**Kick-off: tracked firefighting water cannon robot**

City and refinery fire brigades need water on fires that are too dangerous for a crew: tank farms, warehouses, tunnels. We will build them a radio-controlled robot on tracks that drags its own hoses in and aims a water cannon. Plan on 60 a year.

**Water.** Two charged hoses arrive with Storz 75 (B) couplings at 1.2 MPa. We need 80 L/s, adjustable from jet to fog, and a throw of 70 m. The cannon aims 80 degrees to either side and from 10 degrees below level to 75 above. The robot must not overturn at any aim.

**Travel.** It drives at 5 km/h, climbs a 30 degree slope with 100 kg of gear on its deck, and takes a 200 mm step. On dry, level pavement it pulls hoses with 4,000 N. One charge or filling covers half an hour of hard driving and two hours on station.

**Size.** At most 1,900 mm long without hoses, 1,150 mm wide, 1,700 mm high at any aim, and 800 kg dry.

**Surroundings.** Smoke, radiant heat, grit and falling water; protection to IP65. It must be able to cool itself while the cannon is shut. The operator stands out of sight and has to see ahead, to both sides and along the jet.

**When things go wrong.** A stop command, a lost signal or a dead supply must end both driving and the jet, and the cannon must hold its aim. With no power, people must still be able to aim it by hand and tow the robot out.

**Our shop.** We are a sheet-metal and machining shop. This volume carries no press tools or permanent moulds. Our tumbler takes pieces up to 300 mm long; larger ones have their edges broken by hand.

# The design

**The recoil comes first**

At 0.8 MPa water leaves the nozzle at √(2 × 800,000 / 1,000) = 40 m/s, so 80 L/s push back with 3.2 kN. I design for 3.6 kN, as if the full 1 MPa under the cannon reached the tip.

The tilt axis stands 1,160 mm up. A level shot to the side turns 3.6 × 1.16 = 4.2 kN m about the outer wheel rims, which lie 455 mm from the centreline. A robot of 660 kg resists with 2.9 kN m, so it goes over.

Ballast and width do not cure this. At the brief's limits, 800 kg and rims 530 mm out, it resists with 4.16 kN m, but a jet 15 degrees down needs 4.5. I therefore put a motorised DN80 ball valve in the main pipe. The full jet is allowed above 35 degrees, or above 15 degrees within 30 degrees of straight ahead. Elsewhere the limit is 2 kN, about 60 L/s. At 15 degrees down and square to the side, that turns 2.5 kN m against 2.9. On a lean of more than 5 degrees the limit drops to 0.7 kN, about 35 L/s. The controller finds the flow from the ball's angle and a pressure sensor ahead of the valve, clear of the ball's wake.

**Battery drive, folded rearward**

An engine needs air in smoke and openings in a hull that is hosed down. A 51.2 V, 140 Ah battery needs neither.

A motor in line with each sprocket would be simplest. But motor, brake and encoder measure 245 + 48 + 22 = 315 mm, and each side of the hull has 195 mm inside. Right-angle hypoid reducers let the motors lie lengthwise.

Each track gets 9.5 N m × 40 × 0.95 = 361 N m. At the sprocket's 149 mm pitch radius that is 2.4 kN, or 4.8 kN for both. With 100 kg aboard, a 30 degree slope takes 760 × 9.81 × 0.5 = 3.7 kN plus rolling drag. The 570 N m peak stays under the reducer's 600. It puts 45 MPa of torsion in the plain 40 mm section of the 42CrMo4 shaft; fatigue at the keyway and at the outer bearing has still to be worked out. Two taper roller bearings carry the shaft, the outer one about 59 mm from the sprocket's middle. The 16 N m brakes close when power fails.

**Keeping the tracks on**

The sprocket is raised at the front, its centre 352 mm up, so sloping track meets the step first. Three road wheels a side hang on swing arms, milled from aluminium plate, each with its own damper. A rigid row of wheels would be simpler, but would pass every kerb into the cannon and cameras. An arm swings 18 degrees, which lifts its wheel 40 mm, and ends on a polyurethane stop.

A sprung arm presses the rear idler back and takes up the slack that the road wheels let out. Its nuts also run it forward for a change of track.

Ten wheels a robot make 600 a year. That justifies patterns and sand casting in A356; milling them from solid would turn most of the metal to chips. A ring core leaves 80 mm between the rims for guide lugs 72 mm across. The sprocket is cut from 20 mm wear plate.

**An aim that holds by itself**

Pan and tilt share one swivel: a crossed roller bearing, a 66-tooth bronze wheel and a single-start steel worm. A spur drive would need a brake on each axis. The worm's lead angle of 4.4 degrees lets it lock unaided while friction in the mesh stays above 0.07. If a test shows it creeping as the jet shakes it, the gear motors need brakes.

The motor gives 3 N m × 66 × 0.38 = 75 N m and turns the axis at 200 / 66 = 3 rpm, or 18 degrees a second. The jet's line passes through both axes, so recoil has no lever on the gears. Tilt mainly lifts the nozzle: some 16 kg with its water, even if all of it sat at the lip, need 16 × 9.81 × 0.305 = 48 N m. A hexagon on each worm takes a spanner stowed on the fender.

**From hose to lip**

Each hose has its own check valve, so one burst hose does not empty the other. The pipes are 88.9 × 3 stainless tube, welded from standard fittings; 1.2 MPa puts 1.2 × 82.9 / 6 = 17 MPa in the wall.

The riser carries water up, sideways and round into the tilt axis. Welded elbows would give it sharper turns and more joints, so it is sand-cast in A356 about one smooth core, then heat-treated to T6. Its flat duct is the highest-stressed wetted wall, so a 1.8 MPa proof test has to confirm it. The swivel seals run in stainless bores, not in the casting.

Water leaves through a ring of about 2,060 mm² between lip and baffle. A sliding sleeve gathers it into a jet or, drawn back 35 mm, lets it spread as fog. A branch ahead of the main valve feeds the cooling spray, which therefore works with the cannon shut.

**A hull from flat sheet**

Hull, deck, fenders and rails are laser-cut S235, folded and welded, which needs no tooling. A 12 mm S355 frame on each hull side takes the running gear. Screws into the hull end in closed, welded nuts, so their holes do not leak; those of the drives have sealing washers instead. Foam gaskets seal deck and hatch, squeezed from 3 to 2 mm against washers. Most large outer sheets have their edges brushed; small ones are tumbled. The two fenders are brushed too, since hands reach past them to the tracks.

**Current inside, signals outside**

The motor controllers and converter draw at most 2 × 85 + 15 = 185 A, behind a 200 A fuse. That current stays in the hull. Fused 24 V, signals and video leave through two sealed blocks of eight sockets, and the antenna's cable through the rear wall. Free loops beside the cannon give slack for pan and tilt.

Three stop buttons act on one safety relay, which drops the drives and the cannon's motors. The main valve then shuts itself. Six cameras look ahead, around and along the jet.

**Building and opening it**

The hull is welded and coated first. Drives, arms and wheels follow, then the tracks go over the slackened idlers. Battery and wired tray are lowered in before the deck closes. Pipework, pedestal and cannon go on as one unit, then nozzle, mast and lamps. Fuses lie under a hatch. Work on the battery or drives means lifting off pedestal and deck, a workshop job that I accept for a hull with few openings.

**Against the brief**

- Hoses: met, two Storz 75 (B) couplings.
- Flow of 80 L/s: to be tested where the full jet is allowed; the nozzle's ring passes 82 L/s before losses. Missed below 15 degrees at any heading, and below 35 degrees to the side, where the limit is 60. Is 60 enough at those aims, or should I add fold-out legs, which would stand wider than 1,150 mm while it fires? Missed too at any aim on a lean of more than 5 degrees, where the limit is 35. Would that flow, and the shorter throw it brings, do on slopes, or must the legs serve there too?
- Jet to fog: met by the sleeve's travel. Throw of 70 m: to be tested up to a lean of 5 degrees. Missed beyond, where 0.7 kN lets the water out at √(700 / (1,000 × 0.00206)) = 18.4 m/s; even without drag that carries only 18.4² / 9.81 = 35 m on the level.
- Aim: met, 90 degrees each way and from −15 to +90.
- No overturning: met by calculation on level ground and up to a lean of 30 degrees. On a 30 degree climb the 2.9 kN m shrink to 2.5, all of which the side jet uses up, and the full jet ahead at 15 degrees would tip it over backward, so the controller lowers its limits as the board's inclinometer shows a lean. The pieces put the centre of mass about 430 mm up; I reckon with 500, and with 650 mm from it back to the idlers' axles. Leaning 5 degrees to the side, the robot resists with 6.47 × (0.455 × 0.996 − 0.5 × 0.087) = 2.65 kN m against the jet's 2.5; climbing 5 degrees, with 3.9 against the 3.2 of the full jet ahead. Up to there the level limits stand. Beyond, 0.7 kN is allowed at any aim, which turns at most 0.87 kN m against 6.47 × (0.455 × 0.866 − 0.5 × 0.5) = 0.93 at 30 degrees to the side. Past 30 degrees the valve stays shut. This costs water and throw on slopes. The valve needs up to 6 s to follow, so the tracks may turn only while the flow is within 35 L/s, which is safe up to 30 degrees. Ground that gives way faster than that under a standing robot remains a risk, and so does driving onto more than 30 degrees to the side before the valve has shut. Both stay open: the valve must shut faster, as far as water hammer in the hoses allows, and the controller must halt the tracks short of 30 degrees to the side while water flows. Neither is in the model yet. Slopes and sliding are to be tested; the full jet ahead at 15 degrees needs a grip of about 0.5.
- Speed: met on the level, 1.56 m/s or 5.6 km/h at the motors' limit of 4,000 rpm.
- Slope with 100 kg, and 4,000 N pull: met by rated torque, which leaves 0.8 kN for rolling drag on either, even at the heavier tally (810 × 9.81 × 0.5 = 4.0 kN); grip is to be tested, since the pull needs 0.62.
- Deck load: strength met, even on the 3 mm hatch; 1,000 N on a 200 mm strip of it, 162 mm between its screws, gives 135 MPa. The pipework leaves only a strip about 200 mm wide free between the hose inlets, so stowing the gear is to be tested. On the 30 degree slope it slides off at any grip under 0.58, so four lashing eyes are welded to the deck, clear of hatch and hoses: two at the tail and two ahead of the hatch, with 300 mm of the strip's length between them. The gear pulls with 100 × 9.81 × 0.5 = 490 N there; 1,000 N square to a single eye gives 1,000 × 22 / 320 = 69 MPa at its foot.
- Step of 200 mm: to be tested. The swing arms hang 112 mm above the ground and will meet rubble before the belly does.
- Endurance: capacity met. Half an hour at full current takes 4.7 kWh and two hours of all 24 V loads 1.3, out of 7.2 when new. A pack aged to 80% keeps 5.7, too little for that, so its age at replacement has to be agreed with the buyer. Motor heat is to be tested; the drives are rated for 30 minute runs.
- Length: met, 1,683 mm at rest and about 1,710 with the idlers fully back.
- Width: met, 1,001 mm over the guard screws.
- Height: met, about 1,520 mm at worst, with the jet some 77 degrees up.
- Mass: 660 kg is my working figure and a tally of pieces comes nearer 710. Both are under 800; to be weighed.
- IP65 and self-cooling: to be tested.
- View ahead, to both sides and along the jet: covered by the cameras; the radio link is to be tested.
- Stop, lost signal, dead supply: provided for by brakes, worms and valve; to be tested. The radio's stop and a lost signal act through the control board alone; before release the receiver needs stop contacts in the safety relay's loop. The valve takes 6 s to shut: is that soon enough?
- Recovery without power: provided for by brake releases, two eyes at the tail and the spanner on the worms. The effort of towing and aiming against the still gears is to be tested.

One smaller weakness remains. The drain cocks sit 45 degrees off the lowest point, so some water stays in the check valves and must be blown out before frost.

design.py (build123d, millimetres) builds the pieces and their assembly, and ends with product, the parts list, where each made piece names the folder of its shop programs. Its other words: bodies: what moves as one, the first standing still; joins: how the copies of a body hold; joints: a tree, each at 0 in the pose drawn; stops: copies that meet at the end of a range; loops: pins that close a linkage; couples: gears, screws, belts and cables; rolls: how it runs on the floor; springs: their two ends; cables: drawn only; order: each copy with the way it comes from, and how far; show: about six seconds of the product at work; along: threaded on before the wire is fixed; bends: pressed aside as the other moves; carries: the load of its use; yearly: how many are made in a year; spec: the ratings, loads, sizes and flows of such a product; drives: what moves each axis; tools: tool points with their payload. Part 1 of 5:

FILE: design.py
"""Tracked firefighting robot with a remote-controlled water monitor. X forward, Y left, Z up."""

import functools
import math

from build123d import *


SIDES, SIDE_NAMES = (-1, 1), ("right", "left")
CLEARANCE = {3: 3.4, 4: 4.5, 5: 5.5, 6: 6.6, 8: 9, 10: 11, 12: 13.5, 16: 17.5, 24: 25}
LOOSE = {8: 10, 10: 13}  # clearance holes that meet those of a welded piece
PITCH = {3: 0.5, 4: 0.7, 5: 0.8, 6: 1, 8: 1.25, 10: 1.5, 12: 1.75, 16: 2, 20: 2.5, 24: 3}
G_QUARTER, G_HALF, G_THREE = (13.157, 1.337), (20.955, 1.814), (87.884, 2.309)  # ISO 228 G1/4, G1/2 and G3: diameter, pitch
PRESS, SLIP = 0.04, 0.04  # on the diameter of a seat that is pressed, and of one that slides together
EDGE_BREAK = 0.3  # brushed onto the cut edges of the outer sheets
CORD_D, GROOVE_W, GROOVE_DEPTH = 3, 4.1, 2.35  # ISO 3601 O-rings and their grooves
LEAD_IN_W, LEAD_IN_L = 0.9, 2.5  # the ISO 3601-2 lead-in of 20 degrees on a bore that an O-ring enters
RUNNING_GLAND = 2.6  # from the groove's floor to the bore, where a ring turns or slides: a squeeze of 13%

# Tracks: rubber 230 x 72
TRACK_Y, TRACK_W, LINKS = 380, 230, 47
CARCASS, TREAD, CORD_LINE = 22, 18, 9
SPROCKET_AT, SPROCKET_R, SPROCKET_TEETH, SPROCKET_T = (578, 352), 140, 13, 20
ROAD_R, ROAD_X = 100, (470, 260, 50)  # the two rear wheels stand behind the guard
AXLE_Z = ROAD_R + CARCASS + TREAD
IDLER_R = 120
IDLER_AT = (-606, IDLER_R + CARCASS + TREAD)
ROLLER_R, ROLLER_AT = 70, (-380, 378)
WHEEL_W, RIM_W, RIM_T, HUB_D, DISH = 150, 35, 16, 70, 20
WHEEL_Y = TRACK_Y - WHEEL_W / 2
WHEEL_BEARING = (25, 52, 15)  # 6205-2RS

# Hull
HULL_Y, HULL_T = 200, 5
HULL_IN = HULL_Y - HULL_T
HULL_REAR, BELLY_Z, CHIN_X, RIM_Z, RIM_PLATE = -620, 200, 615, 660, 8
NOSE_SLOPE, CHEEK_X, CHEEK_TURN, NOSE_X = 60, 760, 20, 900
OPENING = (-573, 683, 155)  # rear, front, half width
GASKET_T, SPACER = 3, (10.5, 20, 2)  # closed-cell EPDM foam, squeezed by a third down to washers that lie in it
DECK_T, DECK_FRONT = 5, 725
DECK_Z = RIM_Z + SPACER[2] + DECK_T
DECK_SCREW_Y = 177
PEDESTAL_SCREWS = [(x, s * DECK_SCREW_Y) for s in SIDES for x in (80, 255, 430, 605)]
DECK_SCREWS = [(x, s * DECK_SCREW_Y) for s in SIDES for x in (-595, -430, -260, -90)]
DECK_SCREWS += [(x, s * y) for s in SIDES for x, y in ((-595, 60), (705, 60), (705, DECK_SCREW_Y))]
HATCH_X, HATCH_L, HATCH_W, HATCH_T, HATCH_EDGE, HATCH_LAND = -428, 290, 190, 3, 14, 34  # over all the fuses
HATCH_SCREWS = [(x, s * (HATCH_W / 2 - HATCH_EDGE)) for s in SIDES for x in (HATCH_EDGE - HATCH_L / 2, 0, HATCH_L / 2 - HATCH_EDGE)]
LASHING_T, LASHINGS = 8, [(-597, 88), (-264, 25)]  # eyes for the gear on the deck, clear of hatch, hoses and screws
HOOD_Z, HOOD_REAR, HOOD_FRONT, HOOD_T, HOOD_SLOPE = 727, 730, 850, 3, 55
SKID_T, SKID_FROM, SKID_L, SKID_ROWS, SKID_ROW = 4, 35, 400, 6, 52
SKID_SCREWS = [(25, s * 165) for s in SIDES] + [(SKID_L - 25, s * 125) for s in SIDES]
RIB_Y, RIB_T, RIB_H, RIB_LOW = 135, 8, 14, 622  # a rib down each corner of the hood
TOW_Y, TOW_ALONG, TOW_T = 115, 468, 20
TAIL_EYE_AT = (165, 330)
FRAME_T, SPIGOT_PLAY = 12, 0.3  # the track frames, welded all round to the hull's sides
FRAME_Y = HULL_Y + FRAME_T

# Suspension
ARM_W, ARM_REACH, ARM_RISE = 60, 125, 25
ARM_Y = FRAME_Y + 2
ARM_MIDDLE, AXLE_Y = ARM_Y + ARM_W / 2, ARM_Y + ARM_W
PIVOT_D, BUSH = 40, (40, 44, 26, 53, 2)  # flanged bush: bore, outside, length, flange, its thickness
EYE_AT, EYE_W, EYE_D, CLEVIS_W = (92, 28), 18, 12, 19  # lower damper eye, from the arm's pivot
DAMPER_L, DAMPER_STROKE, SWING, DAMPER_SWING = 200, 35, 18, 22
SPRING, SEAT_D = dict(wire=9, outer=54, active_coils=7, free_length=148, fitted_length=130), 56
POST_D, BUMP_D = 28, 44  # the bump stop of each arm: a welded post in a polyurethane sleeve
# Each idler hangs on a swing arm that a spring presses back. It holds the track at 1.2 kN, and takes up the 29 mm that the road wheels let out at full bump.
# For a change of track the spring's seat and its lock nut are run back and the front nut is drawn up: the idler comes 22 degrees forward and frees 80 mm.
CRANK_TURN, TAKE_UP, RECOIL, ROD_RISE = -100, 12, 2.5, 7
TENSION_SPRING = dict(wire=7, outer=48, active_coils=8, free_length=158, fitted_length=110)
TENSION_D, TENSION_L, SEAT_ALONG, SEAT_T, SEAT_TAP, LUG_T, LUG_H = 12, 260, 90, 8, 24, 16, 50
GUARD_Y, GUARD_T, GUARD_POSTS = 495, 3, [(110, 322), (305, 322)]

# Track drives
DRIVE_PCD, DRIVE_FLANGE_D, DRIVE_FLANGE_T, DRIVE_BARREL_D, DRIVE_L, DRIVE_SPIGOT = 146, 180, 16, 110, 133, 22
FACE_GROOVE_D, BONDED_SEAL = 167, (10.7, 16, 1.5)
TAPER = (50, 90, 21.75, 20, 17)  # 30210: bore, outside, width, cone, cup
CONE_BACKS = (2, 120)
HUB_Z = TRACK_Y - SPROCKET_T / 2 - FRAME_Y
SPROCKET_PCD, SHAFT_END, SHAFT_D = 95, -150, 40
KEY = (12, 8, 90, -90)  # DIN 6885 A: width, height, length, middle
REDUCER_W, REDUCER_R, REDUCER_BACK, RATIO = 150, 88, 150, 40
REDUCER_Y = HULL_IN - REDUCER_W / 2
MOTOR_L, MOTOR_PCD, BRAKE_L, BRAKE_PCD, ENCODER_SCREW = 245, 145, 48.4, 112, 34
LEVER_H = 125  # the hand release of a brake, over the motor's axis

# Fenders and rails
RAKE = 3
PANEL_Y, PANEL_T = 410, 3
PANEL_LOW, PANEL_HIGH, RAIL_LOW, RAIL_HIGH = 545, 700, 860, 928
PANEL_CORNER, WING_TURN, WING_L = 715, 65, 222
VENTS, VENT_D = [(-5, 604), (282, 604)], 88
WING_VENT = (88, 592)
SCREEN_SCREWS = [(-62, -32), (62, 32)]
FENDER_W, FENDER_T = 655, 4
FENDER_SCREWS, ACCESS_D = [(-290, 633), (-98, 601), (142, 601), (382, 601), (552, 610)], 16  # each goes in on a long key, through a hole in the panel
FENDER_PEGS, PEG_D = [(-194, 610), (478, 610)], 8  # the fender hangs on them until its screws are in
PERFORATIONS = [(u, w) for u in range(-290, 680, 48) for w in (566, 601, 636)
                if all(abs(u - vent) > 78 for vent, _ in VENTS) and all(math.dist((u, w), screw) > ACCESS_D for screw in FENDER_SCREWS)]
PERFORATION_D, RAIL_HOLE = 7, (98, 822)
SPANNER_AT, SPANNER_L, SPANNER_T = (-220, -330), 230, 8  # stowed on the right fender
RAIL_LIP, RAIL_LIP_END = 25, 120  # the rail's upper edge is folded in
COLLAR_AT, COLLAR_D, COLLAR_PCD, SIDE_CAMERA_D = (440, 735), 92, 74, 56
STOP_AT = (345, 752)  # the head stands clear over the panel's edge
REAR_RAIL_U, REAR_RAIL_H, REAR_RAIL_T = -335, 56, 4  # the rail across the tail
REAR_RAIL_SCREWS = [(REAR_RAIL_U + u, (RAIL_LOW + RAIL_HIGH) / 2) for u in (28, 56)]
ANTENNA_AT, FRONT_CAMERA_AT = (-20, 262), (722, 262)
LAMP_X, LAMP_Y = 738, 132

# Pedestal and pipework
PAN_X, PEDESTAL_Z, PEDESTAL_Y, PEDESTAL_T, PEDESTAL_BEND = 290, 850, 125, 6, 8
PEDESTAL_REAR, PEDESTAL_KNEE, PEDESTAL_FRONT, PEDESTAL_SLOPE = 45, 462, 660, 30
PIPE_D, PIPE_WALL, ELBOW_R, TEE_ARM = 88.9, 3, 76, 86  # DN80 pipe to EN ISO 1127, fittings to EN 10253-3
PIPE_BORE = PIPE_D - 2 * PIPE_WALL
FLANGE_T, FLANGE_NECK = 16, 14
PIPE_Z = PEDESTAL_Z - PEDESTAL_T - FLANGE_T - FLANGE_NECK - ELBOW_R
TEE_X, GAUGE_X, GAUGE_D = -230, -114, 22  # the pressure is taken ahead of the main valve, clear of the ball's wake
MAIN_VALVE_X, MAIN_VALVE_L, MAIN_VALVE_W, MAIN_VALVE_PCD, BALL_D, WAFER_T, WAFER_GROOVE_D = -17, 110, 132, 150, 116, 12, 98
BRANCH_X, BRANCH_LEAN, BRANCH_OUT, BRANCH_R, BRANCH_D, BRANCH_WALL = -128, 45, 102, 32, 21.3, 2.6  # DN15, from ahead of the main valve
TAP_X, TAP_Y, TAP_TOP = 135, -BRANCH_OUT * math.sin(math.radians(BRANCH_LEAN)), 877
SADDLE_X, SADDLE_W, SADDLE_T, SADDLE_SCREW_Y = -136, 210, 5, 92
INLET_X, INLET_Y = TEE_X - ELBOW_R, TEE_ARM + ELBOW_R
CHECK_L, CHECK_D, CHECK_BORE, CHECK_STEP, CHECK_SEAT, CHECK_THREAD, CHECK_PCD, POPPET_LIFT = 125, 122, 106, 30, 100, (110, 2), 95, 26
DRAIN_Z, DRAIN_SLANT = 60, 45
CHECK_SPRING = dict(wire=1.6, outer=22, active_coils=5, free_length=57, fitted_length=45)
POPPET_SEAL, CHECK_LAND = (46, 78, 3), 94  # a flat rubber ring, and the seat's face that it shuts on

# Mast
MAST_X, MAST_TUBE, MAST_WALL, MAST_FOOT_T, MAST_FOOT_SCREW = -12, 30, 2.5, 8, 28
CABLE_WAY = 22  # up the post to the cameras
BAR_Z, BAR_W, BAR_H, BAR_Y, BAR_END_T = 1274, 60, 40, 210, 5
BRACE_FOOT, BRACE_KNEE_Z, BRACE_TOP_Y, BRACE_FOOT_T = (112, 378, 922), 968, 48, 4
BRACE_SCREWS = [(-17, -42), (17, -42)]
SPRAY_X, SPRAY_Z, STRUT_T = 42, 1296, 6

# Swivel, the same for pan and tilt; z runs with the water from the housing's base
WATERWAY, SEAL_D, PILOT_D, PILOT_H, FLOOR = 76, 88, 100, 13, 8
WEEP_Z, WEEP_D, NIPPLE_ANGLE, NIPPLE_Z = 3.5, 4, 74, 30
LINER_D, LINER_L, LINER_FLANGE_D, LINER_FLANGE_T = 98, 14, 110, 3
HOUSING_D, HOUSING_H, COVER_TOP, SWIVEL_H, SWIVEL_FLANGE_D = 186, 55, 68, 70, 130
SLEW_BEARING, SLEW_Z = (120, 150, 16), 42  # crossed roller bearing 12016
SWIVEL_PCD, SWIVEL_ANGLES, SLEEVE_PCD = 166, (58, 90, 122, 238, 270, 302), 104
COVER_ANGLES = (-29, 0, 29, 163, 180, 197)  # with the six through screws, twelve hold the cover down
STOP_LUG_D, STOP_LUG_UP, STOP_LUG_OUT, STOP_PIN = 14, 10, 91, (10, 30)
MODULE, WHEEL_TEETH, WORM_D, WORM_Z, GEAR_W, BACKLASH = 2, 66, 26, 24, 20, 0.25
LEAD_ANGLE = math.degrees(math.asin(MODULE / WORM_D))
LEAD = math.pi * MODULE / math.cos(math.radians(LEAD_ANGLE))
WHEEL_D = LEAD * WHEEL_TEETH / math.pi
WORM_X = -(WHEEL_D + WORM_D) / 2
WORM_HALF, WORM_BEARING, WORM_CUT = 80, (15, 32, 9), 22  # 6002-2RS
CAP_L, CAP_H, CAP_T, CAP_BORE, GEARMOTOR_PCD = 56, 46, 10, 26, 36
CAP_SCREWS = [(x, y) for x in (-23, 23) for y in (-17.5, 17.5)]
KNOB_HEXAGON, KNOB_L = 18, 42

# Monitor
PAN, TILT, PAN_ENDS, TILT_ENDS = 15, 30, (-90, 90), (-15, 90)
TILT_Z, ELBOW_Y, ELBOW_BEND, NOZZLE_S, CAST_WALL = 1160, 62, 50, 105, 7
RISER_H, EAR_Y, EAR_T, EAR_LOW = TILT_Z - PEDESTAL_Z - SWIVEL_H, ELBOW_Y + SWIVEL_H, 22, 66
DUCT_Y, DUCT_Z, DUCT_DEPTH, DUCT_BEND, DOME_Z, DOME_THROAT = 200, 107, 54, 80, 52, 26
NOZZLE_FLANGE_D, NOZZLE_FLANGE_T, NOZZLE_PCD, LIP_S, OUTLET_D = 116, 10, 102, 305, 65
SPIDER_T, SPIDER_S, BAFFLE_S, BAFFLE_D, FOG_ANGLE = 12, 83, 301, 70, 120  # inside the nozzle
SLEEVE_S, SLEEVE_STEP, SLEEVE_D, LUG_S, TIP_S, RING_D, RING_THREAD, STROKE = 166, 230, 112, 284, 352, 160, (100, 2), 35
BARREL_D, GUIDE_RING = 87.5, (84.95, 87.95, 9.5)
BRACKET_T, SHELF_N, ACTUATOR_N, BOX_Y = 6, -142, -96, -74  # S runs along the jet from the tilt axis, N square to it
BRACKET_S = NOZZLE_S + NOZZLE_FLANGE_T
JET_CAMERA_AT, BOX_S = (291, 134), 22  # the camera stays behind the cone of the fog

# Electrics
BATTERY_X, BATTERY, BATTERY_FOOT, RAIL_H = -220, (560, 300, 250), 310, 12
BATTERY_Z = BELLY_Z + HULL_T + RAIL_H
BATTERY_SCREW_Y, MOUNTS, MOUNT_H = 110, [(x, s * 135) for x in (-245, 150) for s in SIDES], 20
TRAY_X, TRAY, TRAY_T = -170, (630, 300), 6
TRAY_Z = BATTERY_Z + BATTERY[2] + MOUNT_H + TRAY_T
BOARD, BOARD_AT, BOARD_POST = (160, 110, 1.6), (-292, 0), 10
BOARD_HOLES = [(x, y) for x in (-75, 0, 75) for y in (-50, 50)]
# boxes on the tray: places, length, width, height; each has a foot at both ends
ON_TRAY = {
    "Motor controller": ([(38, -62), (38, 62)], 170, 112, 62),
    "Radio": ([(-133, 0)], 110, 80, 35),
    "Converter": ([(-290, -104)], 160, 84, 50),
    "Contactor": ([(-300, 105)], 56, 56, 70),
    "Precharge resistor": ([(-400, 105)], 66, 48, 26),
    "Safety relay": ([(-160, 100)], 100, 45, 60),
    "Fuse": ([(-430, 28)], 70, 34, 36),
    "Branch fuse": ([(-430, -28)], 36, 34, 36),
}
BULKHEAD_X, BULKHEAD_Y, BULKHEAD, SOCKET_PITCH, SOCKET_Z = 280, 82, (250, 40, 92), 30, 70
PLUG_Y, PLUG_L, NECK_L, HARNESS_PLUG_L = BULKHEAD_Y + BULKHEAD[1] / 2 + 10, 34, 8, 50
# the sockets that each kind of plug fits, right and left
PLUGGED = {"Cable plug": ((0, 1, 2, 5, 7), (1, 5, 6, 7)), "Motor plug": ((4,), (0, 2, 4)), "Stop plug": ((3,), (3,))}
SPARE_SOCKET = 6  # on the right; a cap keeps the water out of it
POLES = {"minus": -125, "charge": -95, "data": 0, "plus": 125}
HEADERS = {"supply": (-71, -28), "tail stop": (-56, 46), "relay": (-24, 44), "contactor": (14, 46), "left brake": (27, 46), "battery": (44, 46),
           "left controller": (60, 46), "radio": (20, -46), "right brake": (40, -46), "right controller": (60, -46), "left deck": (70, 17),
           "right deck": (70, -21)}
WALL_SWITCHES = ISOLATOR_AT, CHARGER_AT, TAIL_STOP_AT = (85, 575), (-95, 570), (0, 590)
BREATHER_AT, COAX_AT, RELEASES = (-140, 615), (140, 615), [(s * 160, SPROCKET_AT[1] + LEVER_H) for s in SIDES]
N_THREAD, N_PLUG_L = (15.875, 1.058), 38  # IEC 61169-16 type N, 5/8-24 UNEF: diameter, pitch


# ---------------------------------------------------------------- features
def cos(degrees):
    return math.cos(math.radians(degrees))


def sin(degrees):
    return math.sin(math.radians(degrees))


def tan(degrees):
    return math.tan(math.radians(degrees))


def circle_of(pcd, count, start=0):
    return [(pcd / 2 * cos(start + 360 * k / count), pcd / 2 * sin(start + 360 * k / count)) for k in range(count)]


def swung(at, degrees, about=(0, 0)):
    """Where a point of a lever lies once the lever is turned about its pivot."""
    return about[0] + at[0] * cos(degrees) - at[1] * sin(degrees), about[1] + at[0] * sin(degrees) + at[1] * cos(degrees)


def outline(points, plane=Plane.XY):
    """A sketch through the corners (x, y), or (x, y, radius) where one is rounded."""
    if sum(a[0] * b[1] - b[0] * a[1] for a, b in zip(points, [*points[1:], points[0]])) < 0:
        points = points[::-1]
    face = Face(Wire.make_polygon([p[:2] for p in points]))
    for x, y, radius in (p for p in points if len(p) > 2):
        face = face.fillet_2d(radius, [face.vertices().sort_by_distance((x, y, 0))[0]])
    return plane * face


def oblong(x0, x1, y0, y1, radius=0, plane=Plane.XY):
    return outline([(x, y, radius)[:3 if radius else 2] for x, y in ((x0, y0), (x1, y0), (x1, y1), (x0, y1))], plane)


def disc(d, at=(0, 0), plane=Plane.XY):
    return plane * Pos(*at) * Face(Wire.make_circle(d / 2))


def hexagon(across, z=0):
    return outline(circle_of(across / cos(30), 6), Plane.XY.offset(z))


def profile(points):
    """The half section of a turned piece through (diameter, z), or (diameter, z, chamfer)."""
    corners = []
    for before, here, after in zip([points[-1], *points], points, [*points[1:], points[0]]):
        at = Vector(here[0] / 2, here[1])
        ways = [(Vector(p[0] / 2, p[1]) - at).normalized() * here[2] for p in (before, after)] if len(here) > 2 else [Vector()]
        corners += [((at + way).X, (at + way).Y) for way in ways]
    return outline(corners, Plane.XZ)


def o_groove(d, z, root=None):
    """The corners of an O-ring groove on a shaft of d, rising from z."""
    root = root or d - 2 * GROOVE_DEPTH
    return [(d, z), (root, z), (root, z + GROOVE_W), (d, z + GROOVE_W)]


def cut(faces, depth):
    """Takes sketches out of the piece, from their plane along its normal."""
    add([Solid.extrude(f, f.normal_at() * depth) for f in faces], mode=Mode.SUBTRACT)


def drill(plane, points, d, depth):
    """Holes that go down from the plane."""
    cut([disc(d, p, plane) for p in points], -depth)


def seal_seat(plane, d, depth):
    """A bore for an O-ring that goes down from the plane, with its lead-in."""
    seat = profile([(0, 0), (d + 2 * LEAD_IN_W, 0), (d, -LEAD_IN_L), (d, -depth), (0, -depth)])
    add(plane * Solid.revolve(seat, 360, Axis.Z), mode=Mode.SUBTRACT)


def tap(plane, points, d, depth):
    """Blind tapped holes that go down from the plane, with the deeper core hole and the drill's point."""
    core, deep = d - PITCH[d], depth + 2 * PITCH[d]
    hole = Solid.revolve(profile([(0, 0), (d, 0), (d, -depth), (core, -depth), (core, -deep), (0, -deep - core / 2 * tan(20))]), 360, Axis.Z)
    add([plane * Pos(*p) * hole for p in points], mode=Mode.SUBTRACT)


def flats(across, z0, z1):
    """Two spanner flats that face along Y."""
    cut([oblong(-100, 100, s * across / 2, s * 100, plane=Plane.XY.offset(z0)) for s in SIDES], z1 - z0)


def fold(plane, a, b, angle, t, radius=None):
    """Bends a sheet that lies on the plane along its edge a to b, up for a positive angle. Gives the plane of the flange: x from a to b, y outward."""
    radius = radius or t
    start, end = plane.from_local_coords(a), plane.from_local_coords(b)
    edge = Plane(start, end - start, plane.z_dir)
    hinge = Axis(start + plane.z_dir * (t + radius if angle > 0 else -radius), edge.x_dir * math.copysign(1, angle))
    add(Solid.revolve(oblong(0, (end - start).length, 0, t, plane=Plane(start, edge.x_dir, -edge.y_dir)), abs(angle), hinge))
    turned = lambda v: v.rotate(Axis((0, 0, 0), hinge.direction), abs(angle))
    return Plane(hinge.position + turned(start - hinge.position), edge.x_dir, turned(edge.z_dir))


def setback(angle, t, radius=None):
    """From the end of a flat to the outer corner of its bend."""
    return ((radius or t) + t) * tan(angle / 2)


def break_edges(sheet, size):
    """Chamfers a sheet's cut edges on both sides, but for the small screw holes. With a size of 0 it stays as the laser leaves it."""
    if not size:
        return
    beside = {}
    for face in sheet.faces():
        for edge in face.edges():
            beside.setdefault(edge, []).append(face)
    smooth = {edge for edge, pair in beside.items() if pair[0].normal_at(edge @ 0.5).get_angle(pair[-1].normal_at(edge @ 0.5)) < 1}
    skin = list(sheet.faces().sort_by(SortBy.AREA)[-2:])
    for face in skin:
        skin += [other for edge in face.edges() if edge in smooth for other in beside[edge] if other not in skin]
    chamfer([edge for face in skin for edge in face.edges() if edge not in smooth and not (edge.is_closed and 2 * edge.radius < PERFORATION_D)], size)


def mirrored(part):
    with BuildPart() as other:
        add(mirror(part, Plane.XZ, mode=Mode.PRIVATE))
    return other.part


def thread(male, d, start, end, pitch=None, at=(0, 0), plane=Plane.XY):
    ends = [list(plane.from_local_coords((*at, z))) for z in (start, end)]
    return {"male": male, "d": d, "pitch": pitch or PITCH[d], "from": ends[0], "to": ends[1]}


def tapped(plane, points, d, depth):
    return [thread(False, d, 0, -depth, at=p, plane=plane) for p in points]


def facing(origin, x, z):
    return Plane(origin, x_dir=x, z_dir=z)


X, Y, Z = Vector(1, 0, 0), Vector(0, 1, 0), Vector(0, 0, 1)
UNDER = facing((0, 0, 0), X, -Z)
RAKED = Rot(0, -RAKE, 0)


def raked(u, w):
    """x and z of a point given along the rake."""
    return u * cos(RAKE) - w * sin(RAKE), u * sin(RAKE) + w * cos(RAKE)


def unraked(x, z):
    return x * cos(RAKE) + z * sin(RAKE), z * cos(RAKE) - x * sin(RAKE)


# ---------------------------------------------------------------- standard parts
CAP_HEAD = {3: (5.5, 2.5), 4: (7, 3), 5: (8.5, 4), 6: (10, 5), 8: (13, 6), 10: (16, 8), 12: (18, 10)}  # ISO 4762: head, key
BUTTON_HEAD = {5: (9.5, 2.75, 3), 6: (10.5, 3.3, 4), 8: (14, 4.4, 5), 10: (17.5, 5.5, 6)}  # ISO 7380: head, height, key
HEXAGON = {5: (8, 3.5, 4.7), 6: (10, 4, 5.2), 8: (13, 5.3, 6.8), 10: (16, 6.4, 8.4), 12: (18, 7.5, 10.8), 16: (24, 10, 14.8), 20: (30, 12.5, 18),
           24: (36, 15, 21.5)}  # across flats, bolt head, nut


@functools.cache
def make_cap_screw(d, length):
    head, key = CAP_HEAD[d]
    with BuildPart() as screw:
        revolve(profile([(0, -length), (d, -length, min(0.12 * d, 0.6)), (d, 0), (head, 0), (head, d, 0.09 * d), (0, d)]), Axis.Z)
        cut([hexagon(key, d)], -0.55 * d)
    return screw.part


@functools.cache
def make_button_screw(d, length):
    head, high, key = BUTTON_HEAD[d]
    with BuildPart() as screw:
        with BuildSketch(Plane.XZ):
            with BuildLine():
                Polyline((0.2 * head, high), (0, high), (0, -length), (d / 2 - 0.6, -length), (d / 2, 0.6 - length), (d / 2, 0), (head / 2, 0),
                         (head / 2, 0.15 * high))
                RadiusArc((head / 2, 0.15 * high), (0.2 * head, high), -0.55 * head)
            make_face()
        revolve(axis=Axis.Z)
        cut([hexagon(key, high)], -0.6 * high)
    return screw.part


@functools.cache
def make_hex_bolt(d, length):
    across, high, _ = HEXAGON[d]
    with BuildPart() as bolt:
        extrude(hexagon(across), high)
        revolve(profile([(0, -length), (d, -length, 0.6), (d, 0), (0, 0)]), Axis.Z)
    return bolt.part


@functools.cache
def make_nut(d, locking=False):
    across, _, high = HEXAGON[d]
    with BuildPart() as nut:
        extrude(hexagon(across), high)
        revolve(profile([(d, 0), (across, 0), (1.16 * across, 0.1 * high), (1.16 * across, 0.9 * high), (across, high), (d, high)]), Axis.Z,
                mode=Mode.INTERSECT)
        if locking:
            revolve(profile([(d, high), (0.94 * across, high), (0.8 * across, high + 0.3 * d), (d, high + 0.3 * d)]), Axis.Z)
    return nut.part


def nut_depth(d):
    return 1.75 * d


def make_weld_nut(d):
    """Closed at its far end, and welded on all round: no water passes its screw."""
    with BuildPart() as nut:
        revolve(profile([(d, 0), (2 * d, 0), (2 * d, 2 * d + 2, 1), (0, 2 * d + 2), (0, nut_depth(d)), (d, nut_depth(d))]), Axis.Z)
    return nut.part


def make_thin_nut(d, across, high):
    with BuildPart() as nut:
        extrude(hexagon(across), high)
        drill(Plane.XY.offset(high), [(0, 0)], d, high)
    return nut.part


@functools.cache
def make_ring(bore, outside, high):
    """A washer, a coiled pin, or a coil spring at its fitted length."""
    with BuildPart() as ring:
        revolve(profile([(bore, 0), (outside, 0), (outside, high), (bore, high)]), Axis.Z)
    return ring.part


@functools.cache
def make_o_ring(bore):
    with BuildPart() as ring:
        Torus((bore + CORD_D) / 2, CORD_D / 2)
    return ring.part


@functools.cache
def make_bearing_ring(sizes, outer, split=0.32):
    """One ring of a sealed bearing; the outer one takes in the rolling elements and the seals."""
    bore, outside, wide = sizes
    between, land = bore + split * (outside - bore), outside - 0.3 * (outside - bore)
    with BuildPart() as ring:
        if outer:
            revolve(profile([(between + 0.6, 0.3), (land, 0.3), (land, 0), (outside, 0), (outside, wide), (land, wide), (land, wide - 0.3),
                             (between + 0.6, wide - 0.3)]), Axis.Z)
        else:
            revolve(profile([(bore, 0), (between, 0), (between, wide), (bore, wide)]), Axis.Z)
    return ring.part


@functools.cache
def make_shaft_seal(d, outside, wide):
    """Its rubber jacket is 0.2 over the size of its seat."""
    room = outside - d
    with BuildPart() as seal:
        revolve(profile([(d + 0.2 * room, 0), (outside + 0.2, 0, 0.4), (outside + 0.2, wide, 0.4), (d + 0.72 * room, wide), (d + 0.72 * room, 0.28 * wide),
                         (d + 0.35 * room, 0.28 * wide),
                         (d + 0.35 * room, 0.95 * wide), (d + 0.2 * room, 0.95 * wide), (d, 0.72 * wide), (d + 0.15 * room, 0.3 * wide), (d, 0.12 * wide),
                         (d, 0.04 * wide)]), Axis.Z)
    return seal.part


def make_taper_cup():
    _, outside, _, _, cup = TAPER
    with BuildPart() as ring:
        revolve(profile([(73.5, 0), (outside, 0, 1), (outside, cup), (73.5 + 2 * cup * tan(16), cup)]), Axis.Z)
    return ring.part


def make_taper_cone():
    """The inner ring with its rollers and cage as one body."""
    bore, _, wide, cone, _ = TAPER
    race = lambda z: 73.4 + 2 * z * tan(16)
    with BuildPart() as ring:
        revolve(profile([(bore, wide - cone), (62, wide - cone), (race(3), 3), (race(16), 16), (67, 19), (67, wide), (bore, wide, 1)]), Axis.Z)
    return ring.part


def make_shaft_nut():
    """DIN 981 KM9, M45 x 1.5."""
    with BuildPart() as nut:
        revolve(profile([(45, 0), (56, 0), (65, 2.5), (65, 10), (45, 10)]), Axis.Z)
        cut([Rot(0, 0, a) * oblong(30, 34, -3, 3) for a in (0, 90, 180, 270)], 10)
    return nut.part


def make_key():
    wide, high, long, _ = KEY
    with BuildPart() as key:
        with BuildSketch():
            SlotOverall(long, wide)
        extrude(amount=high)
    return key.part


def make_pivot_bush():
    bore, outside, long, flange, thick = BUSH
    with BuildPart() as bush:
        revolve(profile([(bore, 0), (flange, 0), (flange, thick), (outside, thick), (outside, long, 0.5), (bore, long)]), Axis.Z)
    return bush.part


# ---------------------------------------------------------------- tracks and running gear
LOOP = [(IDLER_AT, IDLER_R), ((ROAD_X[0], AXLE_Z), ROAD_R), (SPROCKET_AT, SPROCKET_R), (ROLLER_AT, ROLLER_R)]


def loop_arcs():
    """For each wheel that the track wraps: centre, radius, and the angles at which the track meets and leaves it."""
    leave = [math.degrees(math.atan2(b[1] - a[1], b[0] - a[0]) - math.acos((ra - rb) / math.dist(a, b))) for (a, ra),
             (b, rb) in zip(LOOP, [*LOOP[1:], LOOP[0]])]
    return [(at, r, leave[k - 1], leave[k - 1] + (leave[k] - leave[k - 1]) % 360) for k, (at, r) in enumerate(LOOP)]


def loop_edges(lift):
    """The line that lies so far outside the track's running face, from the front of the sprocket round."""
    spot = lambda at, r, a: Vector(at[0] + (r + lift) * cos(a), 0, at[1] + (r + lift) * sin(a))
    arcs = loop_arcs()
    at, r, meet, leave = arcs[2]
    front = 360 * round((meet + leave) / 720)
    arcs, edges = [(at, r, front, leave), arcs[3], arcs[0], arcs[1], (at, r, meet, front)], []
    for (at, r, a, b), after in zip(arcs, [*arcs[1:], None]):
        edges.append(Edge.make_three_point_arc(spot(at, r, a), spot(at, r, (a + b) / 2), spot(at, r, b)))
        if after:
            edges.append(Edge.make_line(spot(at, r, b), spot(*after[:3])))
    return edges


def link_places(phase):
    """A place on the cord line for each link: x along the track, z outward."""
    edges = loop_edges(CORD_LINE)
    pitch, places = sum(e.length for e in edges) / LINKS, []
    for k in range(LINKS):
        run = (k + phase) * pitch
        for edge in edges:
            if run <= edge.length:
                way = edge.tangent_at(run / edge.length)
                places.append(facing(edge.position_at(run / edge.length), way, Y.cross(way)).location)
                break
            run -= edge.length
    return places


def make_track():
    back, half = CARCASS - CORD_LINE, TRACK_W / 2
    block = lambda y0, y1, *corners: Solid.extrude(outline([(-x, z) for x, z in corners] + list(corners[::-1]), Plane.XZ.offset(-y0)), Y * (y1 - y0))
    tread = [(23, back - 5), (17, back + TREAD + 1)]
    with BuildPart() as track:
        extrude(Face(Wire(loop_edges(CARCASS)), [Wire(loop_edges(0))]), half, both=True)
        add([place * block(s * 66, s * half, *tread) for place in link_places(0) for s in SIDES]
            + [place * block(-58, 58, (18, back - 5), (14, back + TREAD + 1)) for place in link_places(0.5)])  # tread blocks
        extrude(Face(Wire(loop_edges(CARCASS + TREAD))), TRACK_W, both=True, mode=Mode.INTERSECT)  # they bend round the wheels
        add([place * block(s * 17, s * 36, (17, -CORD_LINE + 4), (8, -CORD_LINE - 26)) for place in link_places(0.5) for s in SIDES])  # guide lugs
        add([place * block(-15, 15, (17, -CORD_LINE - 3), (17, back + 3)) for place in link_places(0)], mode=Mode.SUBTRACT)  # windows for the teeth
    return track.part


def make_sprocket():
    root, tooth = SPROCKET_R, 19
    with BuildPart() as sprocket:
        with BuildSketch():
            Circle(root)
            add([Rot(0, 0, 360 * k / SPROCKET_TEETH) * outline([(root - 5, -15), (root + tooth, -8, 4), (root + tooth, 8, 4), (root - 5, 15)])
                 for k in range(SPROCKET_TEETH)])
            with PolarLocations(96, 6, 30):
                SlotOverall(62, 36, rotation=90, mode=Mode.SUBTRACT)
        extrude(amount=SPROCKET_T)
        drill(Plane.XY.offset(SPROCKET_T), [(0, 0)], 50, SPROCKET_T)
        drill(Plane.XY.offset(SPROCKET_T), circle_of(SPROCKET_PCD, 6), CLEARANCE[12], SPROCKET_T)
    return sprocket.part


def lightening(radius, holes):
    return circle_of(2 * radius - 82, holes, 180 / holes)


def wheel_dish(radius):
    return [(2 * (radius - RIM_T) - 12, DISH, 3), (2 * (radius - RIM_T), 0)]


def both_ends(half):
    return profile(half + [(p[0], WHEEL_W - p[1], *p[2:]) for p in half[::-1]])


def twin_wheel(radius, holes):
    """Two rims that straddle the guide lugs, dished on the outside, with a bearing seat at each end of the hub."""
    d, seat, wide = 2 * radius, WHEEL_BEARING[1] - PRESS / 2, WHEEL_BEARING[2]
    half = [(46, DISH + wide), (seat, DISH + wide), (seat, DISH, 0.5), *wheel_dish(radius), (d, 0, 2), (d, RIM_W), (HUB_D, RIM_W, 6)]
    with BuildPart() as wheel:
        revolve(both_ends(half), Axis.Z)
        if holes:
            drill(Plane.XY.offset(WHEEL_W), lightening(radius, holes), 25, WHEEL_W)
    return wheel.part


def make_road_wheel():
    return twin_wheel(ROAD_R, 6)


def make_idler():
    return twin_wheel(IDLER_R, 8)


def make_top_roller():
    return twin_wheel(ROLLER_R, 0)


def make_bearing_spacer():
    long = WHEEL_W - 2 * (DISH + WHEEL_BEARING[2])
    with BuildPart() as spacer:
        revolve(profile([(25.4, 0), (32, 0, 0.5), (32, long, 0.5), (25.4, long)]), Axis.Z)
    return spacer.part


AXLE_STUD, AXLE_SEATS = 44, (WHEEL_Y + DISH - AXLE_Y, WHEEL_Y + WHEEL_W - DISH - AXLE_Y)


def make_wheel_axle():
    start, end = AXLE_SEATS
    with BuildPart() as axle:
        revolve(profile([(0, -AXLE_STUD), (24, -AXLE_STUD, 2), (24, -6), (20, -6), (20, 0), (44, 0, 0.5), (44, start - 6, 1), (32, start - 6), (32, start),
                         (25, start),
                         (25, end - 3, 0.8), (16.5, end - 3), (16.5, end + 2), (20, end + 2), (20, end + 27, 1.7), (0, end + 27)]), Axis.Z)
        flats(36, 8, 26)
    return axle.part


def spigot(hole):
    """The foot of a piece that is set in a hole of the track frame and welded all round."""
    return [(0, 2 - FRAME_T), (hole - SPIGOT_PLAY, 2 - FRAME_T, 1), (hole - SPIGOT_PLAY, 0)]


BOSS_L, BOSS_TAP = AXLE_Y - FRAME_Y, AXLE_STUD + 5


def make_roller_boss():
    with BuildPart() as boss:
        revolve(profile([*spigot(CLEARANCE[24]), (54, 0, 0.5), (54, BOSS_L, 1), (0, BOSS_L)]), Axis.Z)
        tap(Plane.XY.offset(BOSS_L), [(0, 0)], 24, BOSS_TAP)
    return boss.part


FLANK = [(EYE_AT[0] + 10, EYE_AT[1] + 16), (ARM_REACH + 28, -ARM_RISE + 20)]  # it meets the bump stop


def arm_section():
    return outline([(-34, -34, 33), (60, -34, 60), (ARM_REACH - 10, -ARM_RISE - 28, 20), (ARM_REACH + 28, -ARM_RISE - 28, 26), (*FLANK[1], 20), (*FLANK[0], 16),
                    (EYE_AT[0] - 14, EYE_AT[1] + 16, 16), (50, 34, 30), (-34, 34, 33)])


def make_swing_arm():
    """It lies flat here: the pivot at the origin, the axle ahead of it, a clevis for the damper on top."""
    with BuildPart() as arm:
        extrude(arm_section(), ARM_W)
        top = Plane.XY.offset(ARM_W)
        drill(top, [(0, 0)], BUSH[1] - PRESS, ARM_W)
        drill(top, [(ARM_REACH, -ARM_RISE)], 24, ARM_W)
        drill(top, [EYE_AT], EYE_D, ARM_W)
        with BuildSketch(Plane.XZ.offset(20 - EYE_AT[1])):
            with Locations((sum(CLEVIS) / 2, ARM_W / 2)):
                SlotOverall(CLEVIS[1] - CLEVIS[0], CLEVIS_W)
        extrude(amount=-60, mode=Mode.SUBTRACT)
    return arm.part


CLEVIS = (EYE_AT[0] - 34, ARM_REACH + 40)
PIN_L, PIN_STUD = ARM_W + 2 * BUSH[4] + 0.3, 45


def make_pivot_pin():
    with BuildPart() as pin:
        revolve(profile([(0, -PIN_STUD), (24, -PIN_STUD, 2), (24, -6), (20, -6), (20, 0), (PIVOT_D - 0.05, 0, 0.8), (PIVOT_D - 0.05, PIN_L), (56, PIN_L),
                         (56, PIN_L + 10, 1), (0, PIN_L + 10)]), Axis.Z)
        flats(46, PIN_L + 3, PIN_L + 10)
    return pin.part


STUD_COLLAR = ARM_Y + (ARM_W - EYE_W) / 2 - FRAME_Y - 0.2
STUD_END = STUD_COLLAR + EYE_W + 0.4


def make_damper_stud():
    with BuildPart() as stud:
        revolve(profile([*spigot(16), (28, 0, 0.5), (28, STUD_COLLAR, 0.5), (EYE_D + 1.95, STUD_COLLAR), (EYE_D + 1.95, STUD_END, 0.3), (8, STUD_END),
                         (8, STUD_END + 2.5), (10, STUD_END + 2.5), (10, STUD_END + 16, 1), (0, STUD_END + 16)]), Axis.Z)
    return stud.part


SEAT_Z = (DAMPER_L - SPRING["fitted_length"]) / 2


def make_damper_body():
    """From the lower eye up: a cylinder, threaded for the preload ring."""
    with BuildPart() as body:
        revolve(profile([(0, 8), (16, 8), (16, 18), (32, 22), (32, 125), (12.1, 125), (12.1, 60), (0, 60)]), Axis.Z)
        extrude(disc(24, plane=Plane.XZ), EYE_W / 2, both=True)
        drill(Plane.XZ.offset(EYE_W / 2), [(0, 0)], EYE_D + 0.06, EYE_W)
    return body.part


def make_preload_ring():
    with BuildPart() as ring:
        revolve(profile([(32, -10), (SEAT_D, -10, 0.5), (SEAT_D, 0, 0.5), (32, 0)]), Axis.Z)
        flats(50, -10, -4)
    return ring.part


def make_damper_rod():
    top = DAMPER_L - SEAT_Z
    with BuildPart() as rod:
        revolve(profile([(0, 60 + DAMPER_STROKE), (12, 60 + DAMPER_STROKE), (12, top - 8), (32, top - 8), (32, top), (SEAT_D, top), (SEAT_D, top + 4),
                         (16, top + 6), (16, DAMPER_L - 9), (0, DAMPER_L - 9)]), Axis.Z)
        extrude(disc(28, (0, DAMPER_L), Plane.XZ), EYE_W / 2, both=True)
        drill(Plane.XZ.offset(EYE_W / 2), [(0, DAMPER_L)], EYE_D + 2, EYE_W)
    return rod.part


def make_coil(sizes):
    return make_ring(sizes["outer"] - 2 * sizes["wire"], sizes["outer"], sizes["fitted_length"])


def make_damper_spring():
    return make_coil(SPRING)


def make_bump_post():
    with BuildPart() as post:
        revolve(profile([*spigot(20), (POST_D, 0, 0.5), (POST_D, BOSS_L, 1.5), (0, BOSS_L)]), Axis.Z)
    return post.part


def bump_place():
    """From the arm's pivot: at full swing the sleeve touches the flank near its lower end."""
    start, end = map(Vector, FLANK)
    return swung(tuple(start + (end - start) * 0.8 + Z.cross(end - start).normalized() * BUMP_D / 2), SWING)


CRANK_AT = swung((-ARM_REACH, ARM_RISE), CRANK_TURN, IDLER_AT)
CRANK_EYE = swung(EYE_AT, CRANK_TURN, CRANK_AT)
LUG_ALONG = SEAT_ALONG + SEAT_T + TENSION_SPRING["fitted_length"]
LUG_AT = swung((LUG_ALONG + LUG_T / 2, 0), ROD_RISE, CRANK_EYE)


def rod_travel(turn):
    """How far the tension bolt runs through its lug as the idler's arm turns."""
    return abs(math.dist(swung(EYE_AT, CRANK_TURN + turn, CRANK_AT), LUG_AT) - math.dist(CRANK_EYE, LUG_AT))


SLEEVE_L = round(TENSION_SPRING["fitted_length"] - rod_travel(RECOIL), 1)
RETAINER_ALONG = round(LUG_ALONG + LUG_T + rod_travel(-TAKE_UP), 1)


def make_tension_bolt():
    """DIN 444 LB, threaded up to the eye."""
    with BuildPart() as bolt:
        revolve(profile([(0, 8), (TENSION_D, 8), (TENSION_D, TENSION_L, 1), (0, TENSION_L)]), Axis.Z)
        extrude(disc(25, plane=Plane.XZ), 7, both=True)
        drill(Plane.XZ.offset(7), [(0, 0)], EYE_D + 0.1, 14)
    return bolt.part


def make_spring_seat():
    """Screwed along the bolt, it sets the spring. Its sleeve meets the lug when the drive pulls harder than the spring."""
    bore, end = TENSION_D + 0.5, SEAT_T + SLEEVE_L
    with BuildPart() as seat:
        revolve(profile([(TENSION_D, 0), (50, 0, 0.5), (50, SEAT_T, 0.5), (31, SEAT_T), (31, end, 1.5), (bore, end), (bore, SEAT_TAP), (TENSION_D, SEAT_TAP)]),
                Axis.Z)
        flats(46, 0, SEAT_T)
    return seat.part


def make_tension_spring():
    return make_coil(TENSION_SPRING)


def make_tension_lug():
    """Its foot lies on y = 0, and is welded all round to the track frame; the bolt swings freely in its hole."""
    with BuildPart() as lug:
        extrude(outline([(-LUG_H / 2, 0), (LUG_H / 2, 0), (LUG_H / 2, BOSS_L - 3, 12), (-LUG_H / 2, BOSS_L - 3, 12)]), LUG_T)
        drill(Plane.XY.offset(LUG_T), [(0, ARM_MIDDLE - FRAME_Y)], CLEARANCE[TENSION_D], LUG_T)
    return lug.part


PIVOTS = [(x - ARM_REACH, AXLE_Z + ARM_RISE) for x in ROAD_X]
EYES = [(x + EYE_AT[0], z + EYE_AT[1]) for x, z in PIVOTS]
STUDS = [(x, z + DAMPER_L) for x, z in EYES]
BUMPS = [swung(bump_place(), 0, pivot) for pivot in PIVOTS]
DRIVE_SCREWS = [(SPROCKET_AT[0] + x, SPROCKET_AT[1] + z) for x, z in circle_of(DRIVE_PCD, 6)]
GUARD_FEET = [raked(*p) for p in GUARD_POSTS]


def make_track_frame(edge=EDGE_BREAK):
    """It lies flat here, with y for the height."""
    x, z = SPROCKET_AT
    with BuildPart() as frame:
        extrude(outline([(-612, 175, 15), (-150, 175, 20), (-110, 128, 20), (385, 128, 20), (450, 205, 30), (x + 30, 205, 30), (x + 105, z - 17, 40),
                         (x + 80, z + 95, 40), (-440, 432, 30), (-612, 320, 20)]), FRAME_T)
        top = Plane.XY.offset(FRAME_T)
        drill(top, [SPROCKET_AT], DRIVE_BARREL_D + 1.5, FRAME_T)
        drill(top, DRIVE_SCREWS, CLEARANCE[10], FRAME_T)
        drill(top, PIVOTS + [CRANK_AT, ROLLER_AT], CLEARANCE[24], FRAME_T)
        drill(top, STUDS + GUARD_FEET, 16, FRAME_T)
        drill(top, BUMPS, 20, FRAME_T)
        break_edges(frame.part, edge)
    return frame.part


GUARD_POST_L = GUARD_Y - GUARD_T - FRAME_Y


def make_guard_post():
    with BuildPart() as post:
        revolve(profile([*spigot(16), (25, 0, 0.5), (25, GUARD_POST_L, 0.5), (0, GUARD_POST_L)]), Axis.Z)
        tap(Plane.XY.offset(GUARD_POST_L), [(0, 0)], 10, 22)
    return post.part


def make_guard_right(edge=EDGE_BREAK):
    """The outer face stands on y = 0; the upper and lower edges turn in."""
    face, low, high, nose, step, tail = Plane.XZ.offset(-GUARD_T), 212, 350, 356, 16, -290
    with BuildPart() as guard:
        extrude(outline([(tail, low), (nose, low), (nose, high), (step, high), (step, 298, 8), (tail, low + 8)], face), GUARD_T)
        drill(Plane.XZ, GUARD_POSTS, CLEARANCE[10], GUARD_T)
        top = fold(face, (step, high), (nose, high), -45, GUARD_T)
        extrude(outline([(0, 0), (nose - step, 0), (nose - step, 52, 6), (0, 52, 6)], top), GUARD_T)
        skirt = fold(face, (nose, low), (tail, low), -30, GUARD_T)
        extrude(outline([(0, 0), (nose - tail, 0), (nose - tail, 24, 6), (nose - tail - 80, 52, 10), (62, 52, 10), (0, 16, 6)], skirt), GUARD_T)
        break_edges(guard.part, edge)
    return guard.part


def make_guard_left(edge=EDGE_BREAK):
    return mirrored(make_guard_right(edge))


# ---------------------------------------------------------------- track drives
CUP_BACKS = (CONE_BACKS[0] + TAPER[2], CONE_BACKS[1] - TAPER[2])


def housing_blank():
    seat, barrel = TAPER[1] - PRESS, DRIVE_BARREL_D
    with BuildPart() as blank:
        revolve(profile([(seat, -DRIVE_SPIGOT, 1), (barrel - 0.05, -DRIVE_SPIGOT, 1), (barrel - 0.05, 0), (DRIVE_FLANGE_D, 0, 0.5),
                         (DRIVE_FLANGE_D, DRIVE_FLANGE_T, 1), (barrel, DRIVE_FLANGE_T, 3),
                         (barrel, DRIVE_L, 2), (seat, DRIVE_L, 1), (seat, CUP_BACKS[1]), (80, CUP_BACKS[1]), (80, CUP_BACKS[0]), (seat, CUP_BACKS[0])]), Axis.Z)
    return blank.part


def make_drive_housing():
    """An O-ring in its flange and bonded washers under its screws close the hull."""
    with BuildPart() as housing:
        add(housing_blank())
        drill(Plane.XY.offset(DRIVE_FLANGE_T), circle_of(DRIVE_PCD, 6), CLEARANCE[10], DRIVE_FLANGE_T)
        add(make_ring(FACE_GROOVE_D - GROOVE_W, FACE_GROOVE_D + GROOVE_W, GROOVE_DEPTH), mode=Mode.SUBTRACT)
    return housing.part


def keyway(plane):
    wide, _, long, _ = KEY
    return plane * oblong(-long / 2, long / 2, -wide / 2, wide / 2, wide / 2 - 0.001)


KEY_SEAT = facing((SHAFT_D / 2 - 5, 0, KEY[3]), Z, X)


def make_drive_shaft():
    nut, flange, seat = CONE_BACKS[0], HUB_Z - 18, TAPER[0] + PRESS / 2
    with BuildPart() as shaft:
        revolve(profile([(0, SHAFT_END), (SHAFT_D - 0.02, SHAFT_END, 1.5), (SHAFT_D - 0.02, nut - 14), (45, nut - 14, 1), (45, nut - 1), (42.5, nut - 1),
                         (42.5, nut + 2), (seat, nut + 2, 1), (seat, CONE_BACKS[1]),
                         (70, CONE_BACKS[1], 1), (70, flange), (125, flange, 1), (125, HUB_Z, 0.5), (49.95, HUB_Z), (49.95, HUB_Z + 14, 1), (0, HUB_Z + 14)]),
                         Axis.Z)
        drill(Plane.XY.offset(HUB_Z), circle_of(SPROCKET_PCD, 6, 0), 12, 18)
        with BuildSketch(KEY_SEAT):
            SlotOverall(KEY[2], KEY[0])
        extrude(amount=10, mode=Mode.SUBTRACT)
    return shaft.part


REDUCER_FACES = [facing((0, s * REDUCER_W / 2, 0), X, s * Y) for s in SIDES]
REDUCER_INPUT, CROWN_D = facing((-REDUCER_BACK, 0, 0), Y, -X), 130


def make_reducer_case():
    """The output runs along Y; a flange on each side, the motor's flange behind."""
    with BuildPart() as case:
        extrude(outline([(REDUCER_R, -REDUCER_R, REDUCER_R - 1), (REDUCER_R, REDUCER_R, REDUCER_R - 1), (-70, REDUCER_R, 20), (-130, 62), (-130, -62),
                         (-70, -REDUCER_R, 20)], Plane.XZ), REDUCER_W / 2, both=True)
        extrude(oblong(-65, 65, -65, 65, 8, REDUCER_INPUT), -22)
        for face in REDUCER_FACES:
            drill(face, [(0, 0)], DRIVE_BARREL_D, 6)
            drill(face, circle_of(DRIVE_PCD, 6), 10, 22)
        drill(REDUCER_FACES[0], [(0, 0)], 55.1, REDUCER_W)
        drill(Plane.XZ.offset(15.05), [(0, 0)], CROWN_D + 2, 30.1)
        drill(REDUCER_INPUT, [(0, 0)], 110, 5)
        drill(REDUCER_INPUT, [(0, 0)], 36.1, 64)
        drill(REDUCER_INPUT.offset(-55.95), [(0, 0)], 48.1, 12.1)
        drill(REDUCER_INPUT, [(0, 0)], 28, REDUCER_BACK)
        drill(REDUCER_INPUT, circle_of(MOTOR_PCD, 4, 45), 8, 18)
    return case.part


def make_reducer_output():
    with BuildPart() as quill:
        revolve(profile([(SHAFT_D, -68, 1), (55, -68), (55, -15), (CROWN_D, -15), (CROWN_D, 15), (55, 15), (55, 68), (SHAFT_D, 68, 1)]), Axis.Z)
        cut([oblong(0, SHAFT_D / 2 + 3.3, -KEY[0] / 2, KEY[0] / 2, plane=Plane.XY.offset(-68))], 136)
    return quill.part


def keyed(d, wide, rise, plane):
    """The section of a shaft with its key."""
    return disc(d, plane=plane).fuse(oblong(0, d / 2 + rise, -wide / 2, wide / 2, plane=plane)).faces()[0]

def make_reducer_input():
    """Like the motor, from the flange forward."""
    with BuildPart() as pinion:
        tip = REDUCER_BACK - CROWN_D / 2 - 0.2
        revolve(profile([(0, 7), (36, 7), (36, 56), (48, 56), (48, 68), (27, 68), (20, tip), (0, tip)]), Axis.Z)
        cut([keyed(22.02, 6.02, 2.8, Plane.XY)], 52)
    return pinion.part


MOTOR_TAIL = facing((0, 0, -MOTOR_L), -X, -Z)


def make_drive_motor():
    with BuildPart() as stator:
        extrude(oblong(-65, 65, -65, 65, 8), -12)
        fins = [p for z in range(-30, 20 - MOTOR_L, -16) for p in ((126, z), (116, z), (116, z - 8), (126, z - 8))]
        revolve(profile([(0, 4), (109.96, 4, 0.5), (109.96, -12), (126, -12), *fins, (126, -MOTOR_L), (0, -MOTOR_L)]), Axis.Z)
        extrude(oblong(-30, 30, 50, 88, 4, Plane.XY.offset(-170)), 70)  # terminal box
        revolve(profile([(0, 4), (25.2, 4), (25.2, -28), (71, -28), (71, 28 - MOTOR_L), (20.2, 28 - MOTOR_L), (20.2, -MOTOR_L), (0, -MOTOR_L)]), Axis.Z,
                mode=Mode.SUBTRACT)
        drill(Plane.XY, circle_of(MOTOR_PCD, 4, 45), CLEARANCE[8], 12)
        drill(MOTOR_TAIL, circle_of(BRAKE_PCD, 3, 90), 6, 16)
    return stator.part


def make_drive_rotor():
    with BuildPart() as rotor:
        revolve(profile([(0, 6), (25, 6), (25, -28.2), (70, -28.2), (70, 28.2 - MOTOR_L), (20, 28.2 - MOTOR_L), (20, -MOTOR_L - BRAKE_L - 14),
                         (0, -MOTOR_L - BRAKE_L - 14)]), Axis.Z)
        extrude(keyed(22, 6, 2.5, Plane.XY.offset(6)), 44)
        extrude(keyed(20, 6, 2.5, MOTOR_TAIL.offset(1)), 18)
    return rotor.part


def make_brake_body():
    """The hand release stands on top: a lever, and behind it the abutment of its Bowden cable."""
    with BuildPart() as body:
        revolve(profile([(96, 0), (128, 0), (128, BRAKE_L, 2), (38, BRAKE_L), (38, 9.05), (96, 9.05)]), Axis.Z)
        extrude(disc(10, (0, 12), Plane.XZ.offset(-62)), 56 - LEVER_H)
        extrude(oblong(-10, 10, 62, LEVER_H + 7, 3, Plane.XY.offset(BRAKE_L - 7)), 5)
        drill(Plane.XY.offset(BRAKE_L), circle_of(BRAKE_PCD, 3, 90), 6.4, BRAKE_L)
        drill(Plane.XY.offset(BRAKE_L), circle_of(2 * ENCODER_SCREW, 2), 4, 10)
    return body.part


def make_brake_disc():
    with BuildPart() as lining:
        revolve(profile([(0, 0.05), (94, 0.05), (94, 9), (34, 9), (34, 20), (0, 20)]), Axis.Z)
        cut([keyed(20.02, 6.02, 2.8, Plane.XY)], 20)
    return lining.part


def make_encoder():
    with BuildPart() as head:
        revolve(profile([(37, 0), (80, 0), (80, 4), (56, 4), (56, 22, 2), (0, 22), (0, 17), (37, 17)]), Axis.Z)
        drill(Plane.XY.offset(4), circle_of(2 * ENCODER_SCREW, 2), CLEARANCE[4], 4)
    return head.part


# ---------------------------------------------------------------- hull
# the outside of the nose plate: x up the slope, z inward
NOSE = facing((CHIN_X, 0, BELLY_Z), (cos(NOSE_SLOPE), 0, sin(NOSE_SLOPE)), (-sin(NOSE_SLOPE), 0, cos(NOSE_SLOPE)))
REAR_WALL = facing((HULL_REAR, 0, 0), Y, X)


def nose_x(z):
    return CHIN_X + (z - BELLY_Z) / tan(NOSE_SLOPE)
